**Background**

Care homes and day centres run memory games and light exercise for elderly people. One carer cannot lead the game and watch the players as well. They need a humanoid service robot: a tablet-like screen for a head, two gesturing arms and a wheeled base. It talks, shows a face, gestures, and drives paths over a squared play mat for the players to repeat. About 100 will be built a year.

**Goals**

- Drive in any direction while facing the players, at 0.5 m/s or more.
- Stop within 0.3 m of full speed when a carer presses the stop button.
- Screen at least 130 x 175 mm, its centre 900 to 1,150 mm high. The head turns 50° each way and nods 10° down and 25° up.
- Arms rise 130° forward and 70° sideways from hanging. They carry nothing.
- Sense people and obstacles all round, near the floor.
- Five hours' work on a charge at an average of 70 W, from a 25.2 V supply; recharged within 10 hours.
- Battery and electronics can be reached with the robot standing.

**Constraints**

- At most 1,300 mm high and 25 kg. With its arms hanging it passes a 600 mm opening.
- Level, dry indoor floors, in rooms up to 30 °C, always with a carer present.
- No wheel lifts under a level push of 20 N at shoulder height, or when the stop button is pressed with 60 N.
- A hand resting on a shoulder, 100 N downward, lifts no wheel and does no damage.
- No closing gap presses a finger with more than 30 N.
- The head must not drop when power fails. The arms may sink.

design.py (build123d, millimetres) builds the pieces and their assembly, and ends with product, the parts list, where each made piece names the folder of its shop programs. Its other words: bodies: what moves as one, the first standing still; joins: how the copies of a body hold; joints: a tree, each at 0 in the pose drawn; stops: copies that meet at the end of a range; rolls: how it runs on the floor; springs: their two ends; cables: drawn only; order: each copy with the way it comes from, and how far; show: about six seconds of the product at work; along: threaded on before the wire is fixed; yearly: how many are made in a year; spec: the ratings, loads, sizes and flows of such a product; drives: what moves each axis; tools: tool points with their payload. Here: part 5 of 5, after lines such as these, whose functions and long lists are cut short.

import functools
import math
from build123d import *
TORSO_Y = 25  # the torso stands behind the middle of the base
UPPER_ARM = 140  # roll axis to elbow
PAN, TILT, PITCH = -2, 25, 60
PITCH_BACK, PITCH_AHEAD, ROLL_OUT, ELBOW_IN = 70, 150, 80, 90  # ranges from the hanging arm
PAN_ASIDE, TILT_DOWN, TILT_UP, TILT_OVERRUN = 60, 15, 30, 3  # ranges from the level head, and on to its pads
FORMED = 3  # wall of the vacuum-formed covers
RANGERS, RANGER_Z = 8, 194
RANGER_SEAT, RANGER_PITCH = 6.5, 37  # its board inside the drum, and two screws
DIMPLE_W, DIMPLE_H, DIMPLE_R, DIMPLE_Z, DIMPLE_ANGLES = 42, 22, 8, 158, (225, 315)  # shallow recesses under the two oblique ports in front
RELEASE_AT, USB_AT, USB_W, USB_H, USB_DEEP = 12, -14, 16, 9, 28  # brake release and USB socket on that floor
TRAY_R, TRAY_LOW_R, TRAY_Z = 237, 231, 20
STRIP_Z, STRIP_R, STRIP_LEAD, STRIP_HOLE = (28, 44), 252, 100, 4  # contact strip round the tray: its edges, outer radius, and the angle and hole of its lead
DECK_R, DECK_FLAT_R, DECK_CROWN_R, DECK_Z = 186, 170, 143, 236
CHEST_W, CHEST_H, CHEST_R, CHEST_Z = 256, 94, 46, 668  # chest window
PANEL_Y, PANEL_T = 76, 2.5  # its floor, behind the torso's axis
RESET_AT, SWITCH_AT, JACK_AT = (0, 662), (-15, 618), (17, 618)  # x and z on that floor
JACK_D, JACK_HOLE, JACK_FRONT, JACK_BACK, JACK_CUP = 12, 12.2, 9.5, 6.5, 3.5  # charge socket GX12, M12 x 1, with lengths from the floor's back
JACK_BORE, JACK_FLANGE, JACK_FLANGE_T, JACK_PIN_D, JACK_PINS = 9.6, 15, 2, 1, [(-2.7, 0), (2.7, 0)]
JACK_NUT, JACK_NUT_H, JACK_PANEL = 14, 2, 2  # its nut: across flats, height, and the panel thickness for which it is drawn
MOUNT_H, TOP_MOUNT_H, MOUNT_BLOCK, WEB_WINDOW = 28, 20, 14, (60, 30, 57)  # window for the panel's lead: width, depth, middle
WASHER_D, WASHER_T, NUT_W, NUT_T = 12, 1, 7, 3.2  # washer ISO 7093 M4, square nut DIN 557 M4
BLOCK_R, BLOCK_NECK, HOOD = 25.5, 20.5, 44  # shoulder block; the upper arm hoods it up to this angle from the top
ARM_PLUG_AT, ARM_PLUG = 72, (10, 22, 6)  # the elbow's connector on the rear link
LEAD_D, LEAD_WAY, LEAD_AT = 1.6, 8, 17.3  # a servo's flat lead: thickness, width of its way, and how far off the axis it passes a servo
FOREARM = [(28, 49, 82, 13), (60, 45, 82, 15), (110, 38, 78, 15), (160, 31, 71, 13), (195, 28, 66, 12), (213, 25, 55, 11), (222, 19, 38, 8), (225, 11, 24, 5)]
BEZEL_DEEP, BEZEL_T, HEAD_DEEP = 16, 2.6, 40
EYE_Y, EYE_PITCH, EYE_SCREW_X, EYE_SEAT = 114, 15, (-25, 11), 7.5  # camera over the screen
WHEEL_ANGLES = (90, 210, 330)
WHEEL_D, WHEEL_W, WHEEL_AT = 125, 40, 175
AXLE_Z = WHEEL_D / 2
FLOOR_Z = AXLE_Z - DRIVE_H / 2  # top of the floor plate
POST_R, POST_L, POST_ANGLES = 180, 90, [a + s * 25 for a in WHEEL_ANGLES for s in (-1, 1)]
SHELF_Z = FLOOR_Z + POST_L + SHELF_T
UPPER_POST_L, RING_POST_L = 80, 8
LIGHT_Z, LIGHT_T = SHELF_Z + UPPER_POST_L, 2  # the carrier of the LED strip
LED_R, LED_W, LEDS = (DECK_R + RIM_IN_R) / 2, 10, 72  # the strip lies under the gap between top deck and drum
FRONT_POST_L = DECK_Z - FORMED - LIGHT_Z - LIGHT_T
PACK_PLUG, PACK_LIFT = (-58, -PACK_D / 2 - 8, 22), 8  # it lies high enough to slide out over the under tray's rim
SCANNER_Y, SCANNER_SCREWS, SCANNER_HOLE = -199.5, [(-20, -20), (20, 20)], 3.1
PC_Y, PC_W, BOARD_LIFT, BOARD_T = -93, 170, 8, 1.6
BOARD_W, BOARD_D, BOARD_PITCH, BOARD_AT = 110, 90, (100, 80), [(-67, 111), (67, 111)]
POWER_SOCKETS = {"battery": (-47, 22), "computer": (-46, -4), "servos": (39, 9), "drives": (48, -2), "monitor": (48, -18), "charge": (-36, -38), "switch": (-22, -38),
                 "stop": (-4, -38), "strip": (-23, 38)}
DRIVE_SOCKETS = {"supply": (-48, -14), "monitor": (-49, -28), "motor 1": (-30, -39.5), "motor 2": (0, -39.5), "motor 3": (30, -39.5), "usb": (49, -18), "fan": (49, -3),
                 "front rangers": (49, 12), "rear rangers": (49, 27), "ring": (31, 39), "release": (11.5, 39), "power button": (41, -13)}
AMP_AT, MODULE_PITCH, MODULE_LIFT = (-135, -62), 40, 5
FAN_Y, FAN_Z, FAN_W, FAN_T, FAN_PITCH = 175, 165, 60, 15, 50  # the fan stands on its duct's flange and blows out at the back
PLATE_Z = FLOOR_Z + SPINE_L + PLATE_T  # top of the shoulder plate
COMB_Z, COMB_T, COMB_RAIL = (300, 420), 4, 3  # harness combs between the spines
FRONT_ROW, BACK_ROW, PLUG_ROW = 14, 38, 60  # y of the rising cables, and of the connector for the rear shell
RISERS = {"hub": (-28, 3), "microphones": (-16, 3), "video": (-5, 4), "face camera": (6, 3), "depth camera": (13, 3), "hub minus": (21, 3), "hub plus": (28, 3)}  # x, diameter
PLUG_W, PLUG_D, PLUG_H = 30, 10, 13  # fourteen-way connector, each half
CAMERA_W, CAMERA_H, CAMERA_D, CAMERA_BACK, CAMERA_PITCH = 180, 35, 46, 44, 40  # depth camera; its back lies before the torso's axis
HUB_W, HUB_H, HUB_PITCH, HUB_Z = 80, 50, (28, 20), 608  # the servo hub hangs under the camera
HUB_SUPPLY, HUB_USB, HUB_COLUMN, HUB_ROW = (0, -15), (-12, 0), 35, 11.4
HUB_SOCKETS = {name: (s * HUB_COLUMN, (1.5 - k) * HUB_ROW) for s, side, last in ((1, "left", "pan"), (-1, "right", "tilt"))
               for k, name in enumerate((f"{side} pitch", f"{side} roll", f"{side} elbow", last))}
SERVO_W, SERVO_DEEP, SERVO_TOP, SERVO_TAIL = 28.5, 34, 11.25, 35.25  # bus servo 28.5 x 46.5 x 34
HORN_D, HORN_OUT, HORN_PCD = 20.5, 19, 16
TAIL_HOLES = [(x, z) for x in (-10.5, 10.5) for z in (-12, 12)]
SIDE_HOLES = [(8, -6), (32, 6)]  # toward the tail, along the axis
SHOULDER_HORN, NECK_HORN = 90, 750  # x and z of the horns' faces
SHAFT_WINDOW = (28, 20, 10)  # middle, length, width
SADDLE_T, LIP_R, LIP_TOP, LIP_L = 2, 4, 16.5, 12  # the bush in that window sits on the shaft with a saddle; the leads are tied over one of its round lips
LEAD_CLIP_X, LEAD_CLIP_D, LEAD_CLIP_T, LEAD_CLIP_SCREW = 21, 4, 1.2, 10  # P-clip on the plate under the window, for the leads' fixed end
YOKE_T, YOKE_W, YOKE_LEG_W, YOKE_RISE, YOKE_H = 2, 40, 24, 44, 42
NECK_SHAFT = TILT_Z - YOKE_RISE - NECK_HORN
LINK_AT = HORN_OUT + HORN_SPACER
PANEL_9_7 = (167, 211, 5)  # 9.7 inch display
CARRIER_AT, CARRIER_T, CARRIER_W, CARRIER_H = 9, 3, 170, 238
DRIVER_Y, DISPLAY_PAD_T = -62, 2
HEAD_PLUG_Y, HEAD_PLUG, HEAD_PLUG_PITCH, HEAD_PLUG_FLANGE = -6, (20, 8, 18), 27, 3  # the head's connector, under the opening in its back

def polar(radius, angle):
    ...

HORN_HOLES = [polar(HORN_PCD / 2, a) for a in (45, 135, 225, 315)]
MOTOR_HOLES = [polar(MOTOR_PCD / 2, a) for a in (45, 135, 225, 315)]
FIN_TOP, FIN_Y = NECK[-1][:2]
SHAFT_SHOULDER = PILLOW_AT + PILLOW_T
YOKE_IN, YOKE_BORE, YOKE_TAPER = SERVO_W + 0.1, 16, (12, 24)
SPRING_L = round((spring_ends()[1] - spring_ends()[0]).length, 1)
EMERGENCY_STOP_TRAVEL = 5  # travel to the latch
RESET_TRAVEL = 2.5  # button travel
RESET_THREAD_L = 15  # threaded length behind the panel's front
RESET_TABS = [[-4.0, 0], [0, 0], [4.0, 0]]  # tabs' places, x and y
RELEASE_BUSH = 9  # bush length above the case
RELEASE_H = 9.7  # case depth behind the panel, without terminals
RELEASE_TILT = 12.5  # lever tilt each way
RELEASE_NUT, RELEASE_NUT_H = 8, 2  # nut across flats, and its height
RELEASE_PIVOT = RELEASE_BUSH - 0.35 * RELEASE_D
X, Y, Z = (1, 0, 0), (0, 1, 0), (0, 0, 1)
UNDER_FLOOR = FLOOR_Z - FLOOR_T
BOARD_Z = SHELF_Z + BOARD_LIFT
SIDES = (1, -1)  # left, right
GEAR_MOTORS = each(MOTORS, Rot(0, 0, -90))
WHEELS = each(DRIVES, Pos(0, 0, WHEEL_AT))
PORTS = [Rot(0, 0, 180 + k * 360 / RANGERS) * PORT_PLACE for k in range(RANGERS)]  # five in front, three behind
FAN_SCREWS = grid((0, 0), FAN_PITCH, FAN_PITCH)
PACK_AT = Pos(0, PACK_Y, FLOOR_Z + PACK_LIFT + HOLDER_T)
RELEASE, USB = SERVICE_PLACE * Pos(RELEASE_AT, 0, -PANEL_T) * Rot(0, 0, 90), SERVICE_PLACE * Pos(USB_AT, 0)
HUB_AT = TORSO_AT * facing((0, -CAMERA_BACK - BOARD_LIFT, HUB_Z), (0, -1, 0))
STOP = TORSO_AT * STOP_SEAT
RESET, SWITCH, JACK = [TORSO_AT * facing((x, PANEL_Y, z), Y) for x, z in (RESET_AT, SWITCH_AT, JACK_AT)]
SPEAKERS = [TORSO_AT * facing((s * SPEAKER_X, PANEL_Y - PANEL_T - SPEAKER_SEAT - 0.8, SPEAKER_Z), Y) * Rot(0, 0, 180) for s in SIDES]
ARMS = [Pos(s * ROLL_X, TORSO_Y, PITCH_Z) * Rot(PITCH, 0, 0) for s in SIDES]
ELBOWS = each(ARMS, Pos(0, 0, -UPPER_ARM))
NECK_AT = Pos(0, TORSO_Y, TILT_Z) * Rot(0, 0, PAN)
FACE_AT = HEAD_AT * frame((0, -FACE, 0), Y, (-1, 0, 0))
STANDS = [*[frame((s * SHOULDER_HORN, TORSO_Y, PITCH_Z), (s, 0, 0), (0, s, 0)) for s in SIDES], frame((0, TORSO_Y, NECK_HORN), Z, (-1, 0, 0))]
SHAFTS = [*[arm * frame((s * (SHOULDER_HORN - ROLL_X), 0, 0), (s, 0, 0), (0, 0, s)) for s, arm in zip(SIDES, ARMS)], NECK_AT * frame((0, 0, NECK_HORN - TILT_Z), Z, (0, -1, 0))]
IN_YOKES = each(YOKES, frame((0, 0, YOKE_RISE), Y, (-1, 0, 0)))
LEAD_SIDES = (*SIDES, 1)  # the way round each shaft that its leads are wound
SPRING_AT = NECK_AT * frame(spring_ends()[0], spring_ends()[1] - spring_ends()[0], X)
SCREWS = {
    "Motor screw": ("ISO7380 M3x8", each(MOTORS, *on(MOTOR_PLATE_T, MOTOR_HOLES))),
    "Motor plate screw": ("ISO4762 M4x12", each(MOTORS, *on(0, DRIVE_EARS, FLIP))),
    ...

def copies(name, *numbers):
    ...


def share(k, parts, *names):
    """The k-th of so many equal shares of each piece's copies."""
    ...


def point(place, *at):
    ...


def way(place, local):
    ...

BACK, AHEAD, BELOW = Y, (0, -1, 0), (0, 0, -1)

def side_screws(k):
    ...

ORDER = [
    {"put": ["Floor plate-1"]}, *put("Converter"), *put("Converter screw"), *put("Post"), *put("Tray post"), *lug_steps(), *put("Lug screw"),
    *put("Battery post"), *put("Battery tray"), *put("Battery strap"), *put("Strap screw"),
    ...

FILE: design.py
def cable(d, finish, *corners):
    """A cable along straight runs between corners (body, point), or points of the frame, bent at four diameters."""
    corners = [c if isinstance(c[0], str) else ("frame", c) for c in corners]
    spots = [Vector(*p) for _, p in corners]
    runs = [(b - a).normalized() for a, b in zip(spots, spots[1:])]
    through = [(corners[0][0], spots[0], runs[0])]
    for (body, _), spot, before, after in zip(corners[1:], spots[1:], runs, runs[1:]):
        reach = max(4 * d * math.tan(math.radians(before.get_angle(after)) / 2), d)
        through += [(body, spot - before * reach, before), (body, spot + after * reach, after)]
    through.append((corners[-1][0], spots[-1], runs[-1]))
    return {"d": d, "finish": finish + " rubber", "through": [[body, [round(v, 2) for v in spot], [round(v, 3) for v in run]] for body, spot, run in through]}


def pair(d, colours, *corners, ends=()):
    """Both wires of a circuit, side by side; they may part at the end for two terminals."""
    spots, wires = [Vector(*p) for p in corners], []
    for k, colour in enumerate(colours):
        shift = Vector(1, 1, 1) * (0.4 * d * (1 - 2 * k))
        run = [spot + shift for spot in spots]
        for end, before in ((0, 1), (-1, -2)):
            along = (spots[end] - spots[before]).normalized()
            run[end] -= along * shift.dot(along)
        wires.append(cable(d, colour, *map(tuple, run), *(ends[k] if ends else ())))
    return wires

def plug(board, socket, height):
    """Up from a socket of the power board (0) or the drive board (1)."""
    x, y = (a + b for a, b in zip(BOARD_AT[board], (POWER_SOCKETS, DRIVE_SOCKETS)[board][socket]))
    return [(x, y, BOARD_Z + BOARD_T), (x, y, height)]


def riser(name, start=280, top=575):
    """Up between the spines, through both combs."""
    return [(RISERS[name][0], FRONT_ROW, z) for z in (start, top)]


def from_computer(name, top):
    return [(RISERS[name][0], PC_Y + PC_W / 2, PC_Z), *riser(name, PC_Z, top)]


def in_torso(x, y, z):
    return x, TORSO_Y + y, z


def to_connector(x, *start):
    """From the base through the lower comb, and back to the panel connector once the lower mount is passed."""
    return [*start, (x, BACK_ROW, 280), (x, BACK_ROW, 350), (x, PLUG_ROW, 385), (x, PLUG_ROW, COMB_Z[1] - PLUG_H)]


def from_breakout(d, colour, x, *onward):
    """One wire out of the end of the rear shell's lead."""
    return cable(d, colour, in_torso(x, WEB_WINDOW[2], BREAKOUT_Z), *onward)


def from_hub(socket, *onward):
    """A servo's own lead, from its fused outlet; what follows is in the torso's coordinates, or on a body."""
    x, y = HUB_SOCKETS[socket]
    return cable(LEAD_D, "grey", point(HUB_AT, x, y, BOARD_T + 6), point(HUB_AT, x, y, 20), *[p if isinstance(p[0], str) else in_torso(*p) for p in onward])


def ranger_chain(ports):
    return [cable(3, "blue", point(a, 4, 0, RANGER_PLUG), point(a, 4, 0, -30), point(b, -4, 0, -30), point(b, -4, 0, RANGER_PLUG)) for a, b in zip(ports, ports[1:])]


def in_neck(*at):
    return "neck", point(NECK_AT, *at)


def in_head(*at):
    return "head", point(FACE_AT, *at)


def up_the_neck(name):
    """From the computer to the head's connector, with a bight in the chest that pays out as the neck turns. It passes the flange in its notch, and is tied to the yoke,
    clear of the ball's lip."""
    x, y = RISERS[name][0], -YOKE_IN / 2 - YOKE_T - 2.1
    return [*from_computer(name, 706), (x, -12, 730), (5 * x, -30, 772), (x, -12, 816), in_neck(x, -21, -125), in_neck(x, -21, -92), in_neck(x / 3, y, -62),
            in_neck(x / 3, y, -2), in_head(-x, HEAD_PLUG_Y, 56), in_head(-x, HEAD_PLUG_Y, CARRIER_AT + CARRIER_T + HEAD_PLUG[2])]


def round_the_shaft(k, body, shift, across, *loop):
    """Through the clip on the plate and once round the shaft in a loose coil, which winds up as the joint turns; then under the tie, into the window and past the limit pin."""
    s, z, lip = LEAD_SIDES[k], SHAFT_WINDOW[0] + shift, -LIP_TOP - LEAD_D / 2
    clip = LEAD_CLIP_T + LEAD_CLIP_D / 2 - SERVO_TAIL
    fixed = [(LEAD_CLIP_X + 29, clip), (loop[0], clip), *loop[1:]]
    turning = [(40, lip, z), (1, lip, z), (1, 0, z), (across, 0, z + 20), (across, 0, SHAFT_SHOULDER + 10)]
    return [*[("frame", point(STANDS[k], s * x, y, z)) for x, y in fixed], *[(body, point(SHAFTS[k], s * x, y, along)) for x, y, along in turning]]


def arm_cables(k):
    """Roll and elbow leads have 175 between clip and tie, of which the arm takes 140 when it is raised. They part at the shaft's flange."""
    s, side = SIDES[k], ("left", "right")[k]
    socket, shaft, upper = SHOULDER_HORN - HORN_OUT, f"{side} shoulder", f"{side} upper arm"
    pitch, roll, elbow = [HUB_Z + HUB_SOCKETS[f"{side} {axis}"][1] for axis in ("pitch", "roll", "elbow")]
    plug_y, plug_top, plug_foot = LINK_AT - ARM_PLUG[2] / 2, ARM_PLUG[1] / 2 - ARM_PLUG_AT, -ARM_PLUG[1] / 2 - ARM_PLUG_AT

    def to_shaft(x, z, shift, across):
        return [(s * 64, -72, z), (s * x, -20, z), (s * x, 50, z), *round_the_shaft(k, shaft, shift, across, -48, (-54, 8))]

    def on_arm(body, *corners):
        return [(body, point(ARMS[k], s * x, *(y or [0]), z)) for x, *y, z in corners]

    return [
        from_hub(f"{side} pitch", (s * socket, -66, pitch), (s * socket, 0, pitch), (s * socket, 0, PLATE_Z + 5)),
        from_hub(f"{side} roll", *to_shaft(104, roll, -LEAD_D / 2, 5.5), *on_arm(shaft, (-YOKE_RISE - 10, 1.5), (5 - SERVO_TAIL, 1.5))),
        from_hub(f"{side} elbow", *to_shaft(110, elbow, LEAD_D / 2, -5.5), *on_arm(shaft, (-YOKE_RISE - 11, -5.5), (-YOKE_RISE, -LEAD_AT), (BLOCK_R - 2, -LEAD_AT)),
                 *on_arm(upper, (BLOCK_R - 2, -42), (4, -14, -47), (0, plug_y, -48), (0, plug_y, plug_top))),
        cable(LEAD_D, "grey", *on_arm(upper, (0, plug_y, plug_foot), (0, plug_y, -95), (-4, -14, -96), (LEAD_AT, -100), (LEAD_AT, 6 - UPPER_ARM)),
              *on_arm(f"{side} forearm", (LEAD_AT, -UPPER_ARM - 6), (LEAD_AT, -UPPER_ARM - 52), (0, -UPPER_ARM - 52), (0, 5 - UPPER_ARM - SERVO_TAIL)))]


SUPPLY = ("red", "black")
PC_Z, MODULE_Z, CONVERTER_Z, PC_X = BOARD_Z + BOARD_T + 9, SHELF_Z + MODULE_LIFT + BOARD_T + 8, FLOOR_Z + 28, PC_W / 2
MOTOR_LEADS = [[point(motor, 0, -7, -113), (*point(motor, 0, -7, -128)[:2], AXLE_Z), (*point(motor, 0, -7, -128)[:2], z)] for motor, z in zip(GEAR_MOTORS, (98, 102, 102))]
PAN_SOCKET_Z, NECK_ROW_Z, RANGER_PLUG = NECK_HORN - HORN_OUT, HUB_Z + HUB_SOCKETS["pan"][1], -RANGER_SEAT - BOARD_T - 6
BREAKOUT_Z, LED_Z, PACK_PLUG_Z = 575, LIGHT_Z + LIGHT_T + LEAD_D / 2, point(PACK_AT, *PACK_PLUG)[2]

# Supply: the pack gives 25.2 V (21 to 29.4), 15 Ah, up to 30 A through its own protection and thermistor, and a 25 A fuse on the power board.
#   Talking, gesturing and speeding up at once take about 6 A. With all eleven drives stalled it is 20 A (22 A from an empty pack), which every fuse bears.
#   A charger of 29.4 V and 2 A feeds the pack through the keyed 5 A socket, a 3 A resettable fuse and a diode, which keeps the socket's pins dead.
#   24 V logic, 3 A, fuse 5 A, behind the main relay, whose coil the power switch feeds: the drive board's 5 V converter, and converter 1.
#     The controller reads that switch and holds the relay. Switched off, it presses the computer's power button and lets go once that is down, or after 60 s.
#   24 V drives, behind two 30 A stop relays in series: 8 A for the motor bridges, fuse 10 A, and 8 A for converter 2, fuse 10 A; both plugs are rated 10 A.
#     A press shorts the 8.2 kohm at the contact strip's end, and a broken lead opens its loop: the power board then drops both stop relays.
#     Each block of the stop button breaks the coil of one relay; a charger in the socket and the power switch drop both. They close again only on the
#     reset button, the second 0.15 s after the first, once 10 ohm have charged the rail. The controller reads the latch and the rail behind each relay.
#   12 V, 20 A, converter 1: the computer, and from it display, cameras, microphones, scanner and amplifier.
#   12 V, 20 A, converter 2: the servo hub. Each servo has its own 3 A lead and plugs and a 2.6 A resettable fuse; the large ones stall at 2.3 A, the small at 1.4.
#   5 V, 2 A, on the drive board: rangers, light ring and fan, and through 3.3 V the controller and the encoders.
# Each wheel motor (1 A, limited to 2.7 A) and its encoder hang on one six-core cable from a DRV8871 of the drive board. When the stop relays drop, a relay
#   puts 22 ohm across each motor, which stops the robot from 0.65 m/s at no more than 2.1 m/s2, within 0.25 m; the controller's own ramps are 1 m/s2.
#   The rear wheel would lift at 2.8 m/s2, and a skid then catches the robot. Each resistor bears 9 W, or a push at 0.55 m/s, and the controller checks it
#   under way. The release switch in the service port opens all three for wheeling, and keeps the motors off their bridges meanwhile.
#   There is no parking brake: it works on level floors.
# Each servo has its own driver and absolute encoder, and no brake. Without power the spring carries the head, and the arms sink against their gears' drag.
#   People touch the robot, so a torque limit is stored in each servo: pitch 1.2, roll 1.0, tilt 0.8, pan 0.5, elbow 0.3 N m. No closing gap then gets more than 25 N from it;
#   at the elbow it is 15 N, and 26 N with the weight of a raised forearm.
# On each board, plugs that are alike have the same pin-out; all others differ in series or pin count.
# The frame is tied to the supply's minus at one point: the plated hole of the power board, on its brass post.
# Air comes in through under tray and floor plate, passes battery, computer and boards, and the fan blows it through its duct out of the back of the drum:
#   4.5 L/s take 50 W away at a rise of 9 K.
CABLES = [
    *pair(4, SUPPLY, point(PACK_AT, *PACK_PLUG), (PACK_PLUG[0], -200, PACK_PLUG_Z), (-94, -186, PACK_PLUG_Z), (-84, -134, PACK_PLUG_Z), (-86, -96, 104), (-155, 22, 104),
          (-155, 22, 192), *plug(0, "battery", 192)[::-1]),
    *pair(2.5, SUPPLY, *plug(0, "computer", 178), (-142, 44, 178), (-142, 44, CONVERTER_Z)),
    *pair(2.5, SUPPLY, (-128, 44, CONVERTER_Z), (-128, 44, 168), (-110, -54, PC_Z), (-PC_X, -54, PC_Z)),
    *pair(2.5, SUPPLY, *plug(0, "servos", 206), (-8, 92, 206), (135, 74, 206), (135, 74, CONVERTER_Z)),
    *[cable(3, colour, (x, 78, CONVERTER_Z), (x, 78, z), (x - 38, -8, z), (RISERS[name][0], -8, z), (RISERS[name][0], -8, 228), *riser(name, top=565 + pole),
            (0, y, 565 + pole), (0, y, HUB_Z + HUB_SUPPLY[1] + pole), point(HUB_AT, 0, HUB_SUPPLY[1] + pole, BOARD_T + 12))
      for colour, name, x, z, y, pole in (("red", "hub plus", 152, 196, -54, -3.6), ("black", "hub minus", 146, 190, -60, 3.6))],
    cable(3, "black", *from_computer("hub", 570), (HUB_USB[0], -52, 570), (HUB_USB[0], -52, HUB_Z), point(HUB_AT, *HUB_USB, BOARD_T + 7)),
    *pair(2.5, SUPPLY, *plug(0, "drives", 174), *plug(1, "supply", 174)[::-1]),
    cable(2, "yellow", *[(x, y + s, z) for s, leg in ((-4, plug(0, "drives", 168)), (4, plug(1, "supply", 168)[::-1])) for x, y, z in leg]),
    cable(2.5, "green", *plug(0, "monitor", 168), *plug(1, "monitor", 168)[::-1]),
    cable(4.5, "yellow", *to_connector(0, *plug(0, "stop", 172), (0, 52, 172), (0, 52, 240))),  # both blocks of the stop button, and the reset button
    cable(3, "blue", *to_connector(-6, *plug(0, "switch", 184), (-6, 52, 184), (-6, 52, 240))),
    cable(2, "yellow", *[(*polar(r, STRIP_LEAD), z) for r, z in ((235, sum(STRIP_Z) / 2), (225, sum(STRIP_Z) / 2), (225, 112))], (-84, 203, 112), (-84, 203, 165),
          *plug(0, "strip", 165)[::-1]),  # contact strip: up behind the rear wheel, and past the fan duct
    cable(4, "red", *to_connector(-11, *plug(0, "charge", 196), (-11, 52, 196), (-11, 52, 240))),
    *[cable(3, "white", *to_connector(x, (AMP_AT[0] + 18, y, MODULE_Z), (AMP_AT[0] + 18, y, z), (-22, -18, z), (-22, 28, z), (x, 28, z + 38)))
      for x, y, z in ((6, -53, 212), (11, -63, 204))],  # loudspeakers
    # The rear shell's lead hangs in a service loop, so that the shell can stand 350 off while it is plugged.
    cable(7, "black", (0, PLUG_ROW, COMB_Z[1] + PLUG_H), (0, PLUG_ROW, 492), (-57, 72, 492), (-57, 72, 372), (57, 90, 372), (57, 88, 492), in_torso(0, WEB_WINDOW[2], 530),
          in_torso(0, WEB_WINDOW[2], BREAKOUT_Z)),
    *[from_breakout(1.6, "yellow", 2 * s, in_torso(s * x, WEB_WINDOW[2], 598), in_torso(s * x, WEB_WINDOW[2], 706), point(STOP, s * x, y, -39), point(STOP, s * 13, y, -39))
      for s in SIDES for x, y in ((28, 5), (32, -5))],
    *[from_breakout(1.6, "green", x / 4, in_torso(x, 47, 600), point(RESET, x, 1.4, -29)) for x, _ in RESET_TABS[::2]],
    *[from_breakout(1.6, "blue", -2, in_torso(SWITCH_AT[0] + x, 49, 598), point(SWITCH, x, 0, -27), point(SWITCH, x, 0, -17)) for x in (-3.5, 3.5)],
    *[from_breakout(2, colour, 2, in_torso(JACK_AT[0] + x, 51, 598), point(JACK, x, 0, -25), point(JACK, x, 0, -PANEL_T - JACK_BACK - JACK_CUP))
      for colour, (x, _) in zip(SUPPLY, JACK_PINS)],
    *[from_breakout(1.6, colour, 3 * s, point(speaker, x, -52, -16), point(speaker, x, -38, -19.3), point(speaker, x, -23, -19.3))
      for s, speaker in zip(SIDES, SPEAKERS) for colour, x in (("white", -3), ("black", 3))],
    *[cable(3.5, "black", *lead, (x, y, z - 60), (x, y, z), *plug(1, f"motor {k + 1}", z)[::-1])
      for k, (lead, (x, y, z)) in enumerate(zip(MOTOR_LEADS, ((8, 59, 166), (14, 53, 176), (24, 50, 182))))],
    cable(3, "black", *plug(1, "usb", 182), (104, -100, 182), (104, -100, PC_Z), (PC_X, -100, PC_Z)),
    cable(2, "white", *plug(1, "power button", 170), (98, -58, 170), (98, -58, PC_Z), (PC_X, -58, PC_Z)),
    cable(3, "black", point(USB, 0, 0, -USB_DEEP), point(USB, 0, 0, -USB_DEEP - 17), (126, 40, DIMPLE_Z), (112, -70, PC_Z), (PC_X, -70, PC_Z)),  # service port
    cable(4, "yellow", *plug(1, "release", 184), (*point(RELEASE, 0, 0, -RELEASE_H - 2.5)[:2], 184), point(RELEASE, 5.1, 0, -RELEASE_H - 2.5)),  # eight cores
    cable(3, "black", (-25, -188, 56), (-78, -180, 56), (-78, -158, 108), (-106, -108, 108), (-106, -108, PC_Z), (-PC_X, -108, PC_Z)),  # scanner
    cable(3, "black", (-PC_X, -80, PC_Z), (-104, -80, PC_Z), (-128, -76, 172), (AMP_AT[0] - 18, -70, 172), (AMP_AT[0] - 18, -70, MODULE_Z)),
    *pair(1.6, SUPPLY, *plug(1, "fan", 166), (56, FAN_Y - FAN_T / 2, 166), (FAN_W / 2, FAN_Y - FAN_T / 2, 166)),
    cable(LEAD_D, "green", *plug(1, "ring", 176), (*polar(160, 52), 176), (*polar(160, 52), LED_Z), (*polar(LED_R - LED_W / 2, 52), LED_Z)),
    # Each half of the drum has its own ranger lead, with a service loop, so that it can stand 260 off while it is plugged.
    cable(3, "blue", *plug(1, "front rangers", 176), (168, 66, 176), (168, 30, 140), (160, -84, 140), (122, -84, 140), (122, 4, 140), (156, 4, RANGER_Z),
          point(PORTS[4], 4, 0, RANGER_PLUG)),
    cable(3, "blue", *plug(1, "rear rangers", RANGER_Z), (18, 144, RANGER_Z), (18, 114, RANGER_Z), (126, 112, RANGER_Z), point(PORTS[5], -4, 0, -32),
          point(PORTS[5], -4, 0, RANGER_PLUG)),
    *ranger_chain(PORTS[:5]), *ranger_chain(PORTS[5:]),
    cable(3, "black", *from_computer("depth camera", CHEST_Z - 13), (RISERS["depth camera"][0], TORSO_Y - CAMERA_BACK, CHEST_Z - 13)),
    cable(4, "black", *up_the_neck("video")),  # video and power
    cable(4, "black", in_head(6, HEAD_PLUG_Y - HEAD_PLUG[1] / 2, 18), in_head(6, -20, 18), in_head(6, -28, 23), in_head(6, DRIVER_Y + 28, 23)),
    cable(1, "white", in_head(31, DRIVER_Y, 18), in_head(52, DRIVER_Y, 18), in_head(52, DRIVER_Y, BEZEL_T + PANEL_9_7[2])),  # flat cable to the display
    cable(3, "black", *up_the_neck("face camera")),
    cable(3, "black", in_head(-7, HEAD_PLUG_Y + HEAD_PLUG[1] / 2, 14.5), in_head(-7, EYE_Y - 2.5, 14.5)),
    cable(3, "black", *from_computer("microphones", 600), (-16, 26, 660), (-16, 26, 704), (-40, 52, 712), (-40, 76, 770), (-12, 76, 812), (0, 68, 828), in_neck(0, 22, -128), in_neck(0, 22, -72),
          in_neck(0, 30, -48), in_neck(0, 42, -26), in_neck(0, 54, -4), in_neck(0, FIN_Y, 30), in_neck(0, FIN_Y - 2, FIN_TOP - 11)),
    *arm_cables(0), *arm_cables(1),
    from_hub("pan", (50, -72, NECK_ROW_Z), (50, -32, NECK_ROW_Z), (25, -32, NECK_ROW_Z), (25, 2, NECK_ROW_Z), (25, 2, 706), (36, 30, 706), (36, 50.5, 706),
             (18, 50.5, PAN_SOCKET_Z), (0, 50.5, PAN_SOCKET_Z), (0, SERVO_TAIL - 5, PAN_SOCKET_Z)),
    from_hub("tilt", (-50, -72, NECK_ROW_Z), (-50, -32, NECK_ROW_Z), (-25, -32, NECK_ROW_Z), (-25, -6, NECK_ROW_Z), (-25, -6, 712), (-50, 20, 746),
             *round_the_shaft(2, "neck", 0, 5.5, -30, (-30, 28)), ("neck", point(SHAFTS[2], 5.5, 0, NECK_SHAFT - 40)), ("neck", point(SHAFTS[2], 0, 0, NECK_SHAFT - 15)),
             ("neck", point(IN_YOKES[2], 0, 5 - SERVO_TAIL, 0))),
]


def tapped(size, holes, male=False):
    """Threads of a bought unit: (from, to) in its own coordinates."""
    pitch = {2: 0.4, 2.5: 0.45, 3: 0.5, 4: 0.7, 6: 0.75, 12: 1, 16: 1, 22: 1.5}[size]
    return [{"male": male, "d": size, "pitch": pitch, "from": list(a), "to": list(b)} for a, b in holes]


def standoff(size, length, stud, grams):
    return {"bought": f"male-female hexagon standoff M{size} x {length:g} + {stud}, brass", "material": "brass", "finish": "nickel", "grams": grams,
            "threads": tapped(size, [((0, 0, 0), (0, 0, -stud))], True) + tapped(size, [((0, 0, length), (0, 0, length - min(length - 2, 10)))])}


def servo(name, grams):
    case = [((x, -SERVO_TAIL, z), (x, 5 - SERVO_TAIL, z)) for x, z in TAIL_HOLES]
    case += [((s * SERVO_W / 2, -down, along), (s * (SERVO_W / 2 - 5), -down, along)) for s in SIDES for down, _ in SIDE_HOLES for _, along in SIDE_HOLES]
    horn = [((x, y, s * HORN_OUT), (x, y, s * (HORN_OUT - 4))) for s in SIDES for x, y in HORN_HOLES]
    return ({"bought": name, "material": "aluminium and plastic", "finish": "black plastic", "grams": grams - 10, "threads": tapped(2.5, case)},
            {"bought": name, "material": "aluminium", "finish": "aluminium", "grams": 10, "threads": tapped(2, horn)})


def unit(name, material, finish, grams, **more):
    return {"bought": name, "material": material, "finish": finish, "grams": grams, **more}


def drive_aside(distance):
    return {"roll": distance, **{f"wheel {k + 1}": round(math.degrees(polar(distance, WHEEL_ANGLES[k])[1] / AXLE_Z), 1) for k in (1, 2)}}


WHITE, SHEET, BAR, STEEL = "#ecebe8 paint", "aluminium 5052-H32", "aluminium 6061-T6", "galvanised steel DX51D"
MADE = [  # material, finish, pieces
    ("ABS", WHITE, "Base front", "Base rear", "Top deck", "Torso front", "Torso rear"),
    ("ABS", "#bdbcba paint", "Under tray"),
    ("PA12", WHITE, "Shoulder front", "Shoulder rear", "Upper arm A", "Upper arm B", "Forearm front", "Forearm rear", "Neck left", "Neck right", "Ball left", "Ball right",
     "Head bezel", "Head back", "Dimple cup", "Stop panel"),
    ("PA12", "#666466 paint", "Chest surround", "Service panel", "Service port"),
    ("PA12", "black paint", "Ranger holder"),
    ("PA12", "light grey plastic", "Cover lug", "Rim fork", "Seam lap", "Fan duct", "Lower mount", "Upper mount", "Top mount", "Harness comb", "Rim boss", "Lead bush"),
    ("PA12", "black plastic", "Skid"),
    ("acrylic", "#9484dc plastic", "Light ring"),
    ("acrylic", "#22123c plastic", "Scanner window"),
    ("foam", "black foam", "Battery pad", "Display pad"),
    (SHEET, "aluminium", "Floor plate", "Electronics deck", "Light carrier", "Motor plate", "Spine bracket", "Camera cradle", "Yoke", "Neck yoke", "Arm link",
     "Elbow bracket", "Tilt arm", "Display carrier", "Battery gate"),
    (STEEL, "zinc steel", "Battery tray", "Battery strap"),
    (BAR, "aluminium", "Drive block", "Axle spacer", "Shoulder plate", "Neck plate", "Bearing block", "Shoulder shaft", "Neck shaft", "Horn spacer",
     "Shoulder retainer", "Neck retainer", "Neck spacer", "Joint spacer", "Coupling hub", "Neck mast"),
    ("aluminium 6063-T6", "aluminium", "Spine"),
    ("stainless steel 303", "stainless steel", "Axle", "Motor hub"),
    ("FR4", "green plastic", "Power board", "Drive board", "Servo hub"),
    ("spring steel", "spring steel", "Balance spring"),
]
GEAR_MOTOR = "planetary gear motor 36 mm, 24 V, 110 rpm, 1.5 N m, encoder"
OMNI_WHEEL = "omni wheel 125 mm, double row, keyed bore 12"
SPEAKER = "full-range loudspeaker 52 x 52 x 32, 8 ohm, 5 W"
STOP_BUTTON = "emergency stop button 22 mm, 40 mm head, twist release, 2 NC"
RESET_UNIT = "panel push button 16 mm, momentary, flush, 3 A"
RELEASE_UNIT = "toggle switch M6, on-on, 4PDT, 3 A 30 V DC"
JACK_UNIT = "GX aviation connector, 12 mm panel socket, 2 pins, 125 V, 5 A"
LARGE, SMALL = servo("bus servo 12 V, 4.1 N m stall, 46 rpm, 353:1, absolute encoder", 82), servo("bus servo 12 V, 1.5 N m stall, 57 rpm, 258:1, absolute encoder", 57)
ARM_SIDES = list(enumerate(("left", "right")))
ON_SHAFT = ("Joint bearing inner", "Joint spacer", "Shaft circlip", "Limit pin", "Lead bush", "Cable tie", "Coupling hub", "Coupling disc", "Shaft screw", "Grommet", "Yoke screw")
JOINT_SHAFTS = ("Shoulder shaft-1", "Shoulder shaft-2", "Neck shaft-1")
REACH = FOREARM[-1][0]

product = {
    "name": "Social robot with a screen face (Silbot 3)",
    "yearly": 100,
    "pieces": {
        **{name: {"folder": name.lower().replace(" ", "_"), "material": material, "finish": finish} for material, finish, *names in MADE for name in names},
        **{name: {"bought": standard} for name, (standard, _) in SCREWS.items()},
        **{name: {"bought": SCREWS[name][0], "finish": "zinc steel"} for name in ("Rim screw", "Front deck screw")},
        "Wheel bearing outer": {"bought": "BEARING 6001"}, "Wheel bearing inner": {"bought": "BEARING 6001"},
        "Joint bearing outer": {"bought": "BEARING 6805"}, "Joint bearing inner": {"bought": "BEARING 6805"},
        "Insert": {"bought": "INSERT M4x6"}, "Clinch nut": {"bought": "CLINCH M4"}, "Carrier nut": {"bought": "CLINCH M4"},
        "Power switch": {"bought": "SWITCH rocker"},
        "Charge socket": unit(JACK_UNIT, "zinc alloy, nickel plated", "nickel", 5.2, threads=tapped(JACK_D, [((0, 0, 0), (0, 0, JACK_FRONT))], True)),
        "Socket insert": unit(JACK_UNIT, "phenolic", "black plastic", 0.6), "Socket pins": unit(JACK_UNIT, "brass, silver plated", "brass", 0.2),
        "Socket nut": unit(JACK_UNIT, "brass, nickel plated", "nickel", 1, threads=tapped(JACK_D, [((0, 0, JACK_PANEL), (0, 0, JACK_PANEL + JACK_NUT_H))])),
        "Circlip": unit("bore circlip DIN 472 28 x 1.2, groove 29.4 x 1.3", "spring steel", "blackened spring steel", 1.8, flexible=True),
        "Key": unit("parallel key DIN6885 A 4 x 4 x 20, steel C45", "steel C45", "bright steel", 2.4),
        "Wheel washer": unit("large or penny washer ISO7093 M5, 15 x 1, zinc steel", "mild steel", "zinc steel", 1.2),
        **dict.fromkeys(("Ring washer", "Shell washer", "Neck washer"), unit("large or penny washer ISO7093 M4, 12 x 1, zinc steel", "mild steel", "zinc steel", 0.8)),
        "Shell nut": unit("square nut DIN 557 M4, 7 x 3.2, zinc steel", "mild steel", "zinc steel", 0.9, threads=tapped(4, [((0, 0, 0), (0, 0, NUT_T))])),
        "Tilt pin": {"bought": "ISO2338 6x4"}, "Stop pad": {"bought": "FOOT 8x2"},
        "Limit pin": unit("hardened dowel pin 5 m6 x 30, steel, ISO 8734", "hardened steel, 60 HRC", "ground steel", 4.62),
        "Lead clip": unit("nylon P-clip 4 mm, 10 wide, M4, black", "pa6", "black plastic", 0.5, flexible=True),
        "Cable tie": unit("cable tie 2.5 x 100, nylon, 80 N", "pa66", "natural white nylon", 0.3, flexible=True),
        "Elbow connector": unit("keyed connector 1 x 3, pitch 2.5, 3 A: socket with a snap-in peg, and its latching plug", "pa6", "white plastic", 1.5),
        "Head connector": unit("keyed shielded connector 2 x 15, pitch 1.25, for video, USB and 12 V: flanged socket with its latching plug", "pa6", "black plastic", 5),
        "USB socket": unit("snap-in panel socket USB type A", "pa6", "black plastic", 6),
        "Contact strip": unit("contact strip 16 x 17, 1.5 m, hollow rubber profile, two wires, 8.2 kohm at its end, self-adhesive", "rubber", "black rubber", 230, flexible=True),
        "Release switch": unit(RELEASE_UNIT, "thermoset plastic and brass", "black plastic", 7, threads=tapped(6, [((0, 0, 0.5), (0, 0, RELEASE_BUSH))], True)),
        "Release lever": unit(RELEASE_UNIT, "brass", "chrome", 0.9),
        "Release nut": unit(RELEASE_UNIT, "brass", "nickel", 0.5, threads=tapped(6, [((0, 0, 0), (0, 0, RELEASE_NUT_H))])),
        "Spring anchor": unit("anchor for extension springs M3, with eye", "mild steel", "zinc steel", 1, threads=tapped(3, [((0, 0, 0), (0, 0, -CARRIER_T))], True)),
        "Coupling disc": unit("Oldham coupling disc, size 25, 4.7 N m", "acetal (POM)", "black plastic", 4.8),
        "Motor coupling disc": unit("Oldham coupling disc, size 25, through bore 10, 4.5 N m", "acetal (POM)", "black plastic", 4.3),
        "Shaft circlip": unit("shaft circlip DIN 471 25 x 1.2, groove 23.9 x 1.3", "spring steel", "blackened spring steel", 1.8, flexible=True),
        **dict.fromkeys(("Hammer nut", "Comb nut", "Neck nut"), unit("slot nut with sprung ball for profile 20, slot 6, M4, steel", "mild steel", "zinc steel", 3,
                                                                     threads=tapped(4, [((0, 0, 1.3), (0, 0, -3.1))]))),
        **{f"{where} cable bush": unit(f"flanged bush {size}, plastic", "pa6", "dark grey plastic", grams)
           for where, size, grams in (("Shoulder", "12 x 14 x 6, flange 20", 0.6), ("Neck", "12 x 14 x 9, flange 20", 0.8))},
        "Grommet": unit("rubber grommet for a 16 mm hole, 16 x 12, 2 mm panel", "rubber", "black rubber", 1.44, flexible=True),
        "Panel connector": unit("keyed connector 2 x 7, pitch 4.2, 8 A: snap-in socket with its latching plug", "pa6", "white plastic", 12),
        "Post": standoff(4, POST_L, 8, 31), "Deck post": standoff(4, DECK_Z - FORMED - SHELF_Z, 8, 35), "Tray post": standoff(4, UNDER_FLOOR - TRAY_Z - FORMED, 8, 4),
        "Upper post": standoff(4, UPPER_POST_L, 8, 28), "Ring post": standoff(4, RING_POST_L, 8, 3), "Front post": standoff(4, FRONT_POST_L, 8, 6),
        "Board post": standoff(3, BOARD_LIFT, 6, 1.7), "Battery post": standoff(4, PACK_LIFT, 8, 3),
        "Wheel motor": unit(GEAR_MOTOR, "zinc steel", "grey zinc steel", 227),
        "Gearbox": unit(GEAR_MOTOR, "steel and zinc", "steel", 181.7, threads=tapped(3, [((x, y, 0), (x, y, -7)) for x, y in MOTOR_HOLES])),
        "Motor shaft": unit(GEAR_MOTOR, "steel C45", "steel", 11),
        "Wheel hub": unit(OMNI_WHEEL, "aluminium", "aluminium", 310), "Wheel rollers": unit(OMNI_WHEEL, "polyurethane on steel pins", "black plastic", 85),
        "Servo case": LARGE[0], "Servo horn": LARGE[1], "Small servo case": SMALL[0], "Small servo horn": SMALL[1],
        "Battery": unit("lithium-ion pack 7S5P, 25.2 V 15 Ah 30 A, with protection board, thermistor and socket XT60", "cells in shrink sleeve", "blue plastic", 1950),
        "Converter": unit("DC-DC converter 24 V to 12 V 20 A, potted", "aluminium", "aluminium", 190),
        "Computer": unit("mini-ITX computer 12 V 35 W with cooler, fan, memory and disk", "circuit board", "#1f5a3c plastic", 720),
        "Amplifier": unit("stereo amplifier module 12 V, 2 x 5 W", "circuit board", "#203a78 plastic", 25),
        "Fan": unit("axial fan 60 x 60 x 15, 5 V 1 W", "PBT", "black plastic", 35),
        "Laser scanner": unit("laser scanner 240 deg, 4 m, 5 V 2.5 W, USB", "polycarbonate", "black plastic", 160, threads=tapped(3, [((x, y, 0), (x, y, 7)) for x, y in SCANNER_SCREWS])),
        "Ranger": unit("ultrasonic ranger 40 kHz, 5 V, I2C", "circuit board", "dark grey plastic", 4),
        "LED strip": unit("side-bending, top-emitting RGB LED strip 5 V 6 W, 1.2 m, self-adhesive", "flexible circuit", "white plastic", 30),
        "Depth camera": unit("depth camera bar 180 mm, 5 V 2.5 W, USB", "ABS", "black plastic", 170,
                             threads=tapped(3, [((s * CAMERA_PITCH / 2, 0, 0), (s * CAMERA_PITCH / 2, 0, 7)) for s in SIDES])),
        "Loudspeaker frame": unit(SPEAKER, "zinc steel", "zinc steel", 67), "Loudspeaker magnet": unit(SPEAKER, "hard ferrite", "black ferrite", 37),
        "Loudspeaker cone": unit(SPEAKER, "paper", "black paper", 1.4, flexible=True), "Loudspeaker terminals": unit(SPEAKER, "tinned brass on fibre board", "tin", 0.4),
        "Stop button body": unit(STOP_BUTTON, "pa6", "yellow plastic", 14, threads=tapped(22, [((0, 0, -13), (0, 0, -0.5))], True)),
        "Stop button head": unit(STOP_BUTTON, "pa6", "red plastic", 14),
        "Stop button nut": unit(STOP_BUTTON, "pa6", "grey plastic", 4, threads=tapped(22, [((0, 0, -8.122), (0, 0, -2.024))])),
        "Stop button contacts": unit(STOP_BUTTON, "pa6", "grey plastic", 28),
        "Reset button body": unit(RESET_UNIT, "stainless steel 304", "stainless steel", 13.7, threads=tapped(16, [((0, 0, 0), (0, 0, -RESET_THREAD_L))], True)),
        "Reset button": unit(RESET_UNIT, "stainless steel 304", "stainless steel", 2.3),
        "Reset button nut": unit(RESET_UNIT, "nickel brass", "nickel", 2.4, threads=tapped(16, [((0, 0, -2), (0, 0, -5))])),
        "Display": unit("colour display 9.7 inch, 1024 x 768, 4 W", "glass", "#aea2ec plastic", 260),
        "Display driver": unit("display driver board 12 V", "circuit board", "#203a78 plastic", 35),
        "Face camera": unit("USB camera module with lamp, 5 V 1 W", "circuit board", "black plastic", 6),
        "Microphones": unit("USB array of four microphones, 5 V", "circuit board", "black plastic", 10),
    },
    "bodies": {
        "frame": ["Floor plate-1"],
        **{f"wheel {k + 1}": share(k, 3, "Axle", "Motor shaft", "Motor hub", "Set screw", "Motor coupling disc", "Wheel bearing inner", "Axle spacer", "Key", "Wheel hub",
                                   "Wheel rollers", "Wheel washer", "Wheel screw") for k in range(3)},
        **{f"{side} shoulder": [*share(k, 3, *ON_SHAFT), *side_screws(k), f"Servo horn-{k + 1}", f"Servo case-{k + 3}",
                                *share(k, 2, "Shoulder shaft", "Yoke", "Shoulder front", "Shoulder rear", "Shoulder cover screw")] for k, side in ARM_SIDES},
        **{f"{side} upper arm": [*share(k, 2, "Arm link", "Horn spacer", "Elbow connector", "Link screw", "Upper arm A", "Upper arm B", "Arm cover screw"), f"Servo horn-{k + 3}",
                                 f"Small servo horn-{k + 1}"] for k, side in ARM_SIDES},
        **{f"{side} forearm": [*share(k, 2, "Forearm front", "Forearm rear", "Forearm screw", "Elbow bracket", "Elbow servo screw", "Elbow bracket screw"),
                               f"Small servo case-{k + 1}"] for k, side in ARM_SIDES},
        "neck": [*share(0, 1, "Neck shaft", "Neck yoke", "Neck mast", "Mast screw", "Stop pad", "Balance spring", "Neck left", "Neck right", "Neck cover screw", "Fin screw", "Microphones"),
                 "Small servo horn-3", "Servo case-5", *share(2, 3, *ON_SHAFT), *side_screws(2)],
        "head": [*share(0, 1, "Head bezel", "Head back", "Head screw", "Display", "Display pad", "Display carrier", "Display driver", "Driver screw", "Face camera",
                        "Face camera screw", "Tilt arm", "Tilt pin", "Tilt arm screw", "Tilt horn screw", "Spring anchor", "Ball left", "Ball right", "Ball screw",
                        "Head connector", "Connector screw"), "Servo horn-5"],
        "stop button": ["Stop button head-1"], "reset button": ["Reset button-1"], "brake release": ["Release lever-1"],
    },
    "joins": [
        *[[f"Wheel bearing {ring}-{n + 1}", f"{seat}-{n // 2 + 1}", "press"] for n in range(6) for ring, seat in (("outer", "Drive block"), ("inner", "Axle"))],
        *[[f"Circlip-{n}", f"Drive block-{n}", "snap"] for n in (1, 2, 3)],
        *[[f"Joint bearing {ring}-{n + 1}", seat, "press"] for n in range(6) for ring, seat in (("outer", f"Bearing block-{n // 2 + 1}"), ("inner", JOINT_SHAFTS[n // 2]))],
        *[[clip, shaft, "snap"] for clip, shaft in zip(copies("Shaft circlip"), JOINT_SHAFTS)],
        *[[grommet, sheet, "snap"] for grommet, sheet in zip(copies("Grommet"), share(0, 1, "Yoke", "Neck yoke"))],
        *[[bush, wall, "press"] for bush, wall in zip(share(0, 1, "Shoulder cable bush", "Neck cable bush"), ["Shoulder plate-1", "Shoulder plate-1", "Neck plate-1"])],
        *[[spacer, f"Arm link-{n // 2 + 1}", "press"] for n, spacer in enumerate(copies("Horn spacer"))],
        *[[f"Tilt pin-{n}", other, how] for n in (1, 2) for other, how in ((f"Tilt arm-{n}", "press"), ("Servo horn-5", "snap"))],
        *[[piece, shaft, how] for name, how in (("Limit pin", "press"), ("Lead bush", "glue")) for piece, shaft in zip(copies(name), JOINT_SHAFTS)],
        *[[tie, bush, "tie"] for tie, bush in zip(copies("Cable tie"), copies("Lead bush"))],
        *[[spacer, "Neck plate-1", "press"] for spacer in copies("Neck spacer")],
        *[[nut, "Electronics deck-1", "press"] for nut in copies("Clinch nut")],
        *[[nut, "Light carrier-1", "press"] for nut in copies("Carrier nut")],
        ["Socket insert-1", "Charge socket-1", "crimp"], ["Socket pins-1", "Socket insert-1", "press"],  # as the socket is sold
        # the knurled inserts are melted in, not pressed cold
        *[[f"Insert-{n}", boss, "press"] for n, boss in enumerate([*copies("Cover lug"), *["Fan duct-1"] * len(FAN_SCREWS)], 1)],
        # PA12 and acrylic are bonded to ABS with methacrylate adhesive
        *[[copy, "Base front-1", "glue"] for copy in [*copies("Ranger holder")[:5], *share(0, 2, "Rim boss", "Rim fork", "Seam lap"), *copies("Dimple cup"), "Scanner window-1"]],
        *[[copy, "Base rear-1", "glue"] for copy in [*copies("Ranger holder")[5:], *share(1, 2, "Rim boss", "Rim fork", "Seam lap")]],
        *[[copy, "Torso front-1", "glue"] for copy in ("Chest surround-1", "Lower mount-1", "Upper mount-1", "Top mount-1")],
        *[[copy, "Torso rear-1", "glue"] for copy in ("Service panel-1", "Stop panel-1", "Lower mount-2", "Upper mount-2", "Top mount-2")],
        # these are self-adhesive, or on double-sided tape
        *[[pad, "Display carrier-1", "glue"] for pad in copies("Display pad")], *[[pad, "Neck mast-1", "glue"] for pad in copies("Stop pad")],
        ["LED strip-1", "Light carrier-1", "glue"], ["Battery pad-1", "Battery gate-1", "glue"], ["Microphones-1", "Neck right-1", "glue"],
        ["Contact strip-1", "Under tray-1", "glue"],
        # these have wings that spring out behind their panels
        ["Power switch-1", "Service panel-1", "snap"], ["Panel connector-1", "Harness comb-2", "snap"], ["USB socket-1", "Service port-1", "snap"],
        *[[f"Elbow connector-{k + 1}", f"Arm link-{2 * k + 1}", "snap"] for k in range(2)],
    ],

    # The ranges are the controller's, which also keeps the hands off the torso. Pitch and pan meet their retainers 5 deg further on, tilt its rubber pads 3 deg further on.
    "joints": [
        *[{"name": f"wheel {k + 1}", "type": "hinge", "on": "frame", "moves": f"wheel {k + 1}", "at": point(WHEELS[k], 0, 0, WHEEL_W / 2), "axis": way(WHEELS[k], Z)} for k in range(3)],
        *[joint for k, side in ARM_SIDES for joint in (
            {"name": f"{side} pitch", "type": "hinge", "on": "frame", "moves": f"{side} shoulder", "at": point(STANDS[k], 0, 0, SHAFT_SHOULDER), "axis": [-1, 0, 0],
             "range": [PITCH - PITCH_BACK, PITCH + PITCH_AHEAD]},
            {"name": f"{side} roll", "type": "hinge", "on": f"{side} shoulder", "moves": f"{side} upper arm", "at": point(ARMS[k]), "axis": way(ARMS[k], (0, -SIDES[k], 0)),
             "range": [0, ROLL_OUT]},
            {"name": f"{side} elbow", "type": "hinge", "on": f"{side} upper arm", "moves": f"{side} forearm", "at": point(ELBOWS[k]), "axis": way(ARMS[k], (0, SIDES[k], 0)),
             "range": [0, ELBOW_IN]})],
        {"name": "pan", "type": "hinge", "on": "frame", "moves": "neck", "at": point(STANDS[2], 0, 0, SHAFT_SHOULDER), "axis": [0, 0, 1], "range": [-PAN_ASIDE - PAN, PAN_ASIDE - PAN]},
        {"name": "tilt", "type": "hinge", "on": "neck", "moves": "head", "at": point(NECK_AT), "axis": way(NECK_AT, (-1, 0, 0)), "range": [-TILT_DOWN - TILT, TILT_UP - TILT]},
        {"name": "stop button", "type": "slide", "on": "frame", "moves": "stop button", "at": point(STOP), "axis": way(STOP, BELOW), "range": [0, EMERGENCY_STOP_TRAVEL]},
        {"name": "reset button", "type": "slide", "on": "frame", "moves": "reset button", "at": point(RESET), "axis": way(RESET, BELOW), "range": [0, RESET_TRAVEL]},
        {"name": "brake release", "type": "hinge", "on": "frame", "moves": "brake release", "at": point(RELEASE, 0, 0, RELEASE_PIVOT), "axis": way(RELEASE, Y),
         "range": [0, 2 * RELEASE_TILT]},
    ],
    "stops": [{"joint": "tilt", "at": -TILT_DOWN - TILT_OVERRUN - TILT, "between": ["Ball left-1", "Stop pad-1"]},
              {"joint": "tilt", "at": TILT_UP + TILT_OVERRUN - TILT, "between": ["Ball left-1", "Stop pad-3"]}],
    "springs": [{"copy": "Balance spring-1", "from": ["neck", point(SPRING_AT)], "to": ["head", point(SPRING_AT, 0, 0, SPRING_L)]}],
    # A servo holds a fifth of its stall torque for good. The wheels make 110 rpm unloaded, and about 100 on a level floor: 0.65 m/s.
    "drives": [
        *[{"joint": f"wheel {n}", "by": [f"Gearbox-{n}", f"Motor shaft-{n}"], "rated": 1.5, "peak": 4, "speed": 600} for n in (1, 2, 3)],
        *[{"joint": joint, "by": [f"Servo case-{n}", f"Servo horn-{n}"], "rated": 0.82, "peak": 4.1, "speed": speed}
          for n, (joint, speed) in enumerate([("left pitch", 90), ("right pitch", 90), ("left roll", 90), ("right roll", 90), ("tilt", 60)], 1)],
        *[{"joint": joint, "by": [f"Small servo case-{n}", f"Small servo horn-{n}"], "rated": 0.3, "peak": 1.5, "speed": speed}
          for n, (joint, speed) in enumerate([("left elbow", 120), ("right elbow", 120), ("pan", 90)], 1)],
    ],
    "tools": [{"on": f"Forearm front-{k + 1}", "at": point(ELBOWS[k], 0, 0, -REACH), "payload_kg": 0} for k in range(2)],  # the arms only gesture
    "rolls": {"along": [1, 0, 0], "wheels": [["wheel 1", *share(0, 3, "Wheel rollers")]]},
    "cables": CABLES,
    "order": ORDER,
    "show": [
        {"light": True, "seconds": 0.3},
        {"move": {**drive_aside(400), "left pitch": PITCH, "right pitch": PITCH, "tilt": -TILT}, "seconds": 1.5},
        {"move": {"left roll": 75, "right roll": 75, "left elbow": 30, "right elbow": 30, "pan": 40}, "seconds": 1},
        {"move": {"left pitch": PITCH + 140, "right pitch": PITCH + 140, "left roll": 35, "right roll": 35, "left elbow": 60, "right elbow": 60, "pan": -40, "tilt": 0}, "seconds": 1.6},
        {"move": {"left pitch": PITCH + 60, "right pitch": PITCH + 60, "left roll": 10, "right roll": 10, "left elbow": 70, "right elbow": 70, "pan": 0, "tilt": -TILT - 12}, "seconds": 1},
        {"move": {**drive_aside(0), "left pitch": 0, "right pitch": 0, "left roll": 0, "right roll": 0, "left elbow": 0, "right elbow": 0, "tilt": 0}, "seconds": 1.5},
    ],
    "spec": {"grams": 21000, "volts": 25.2, "watts": 70, "run_hours": 5},
}
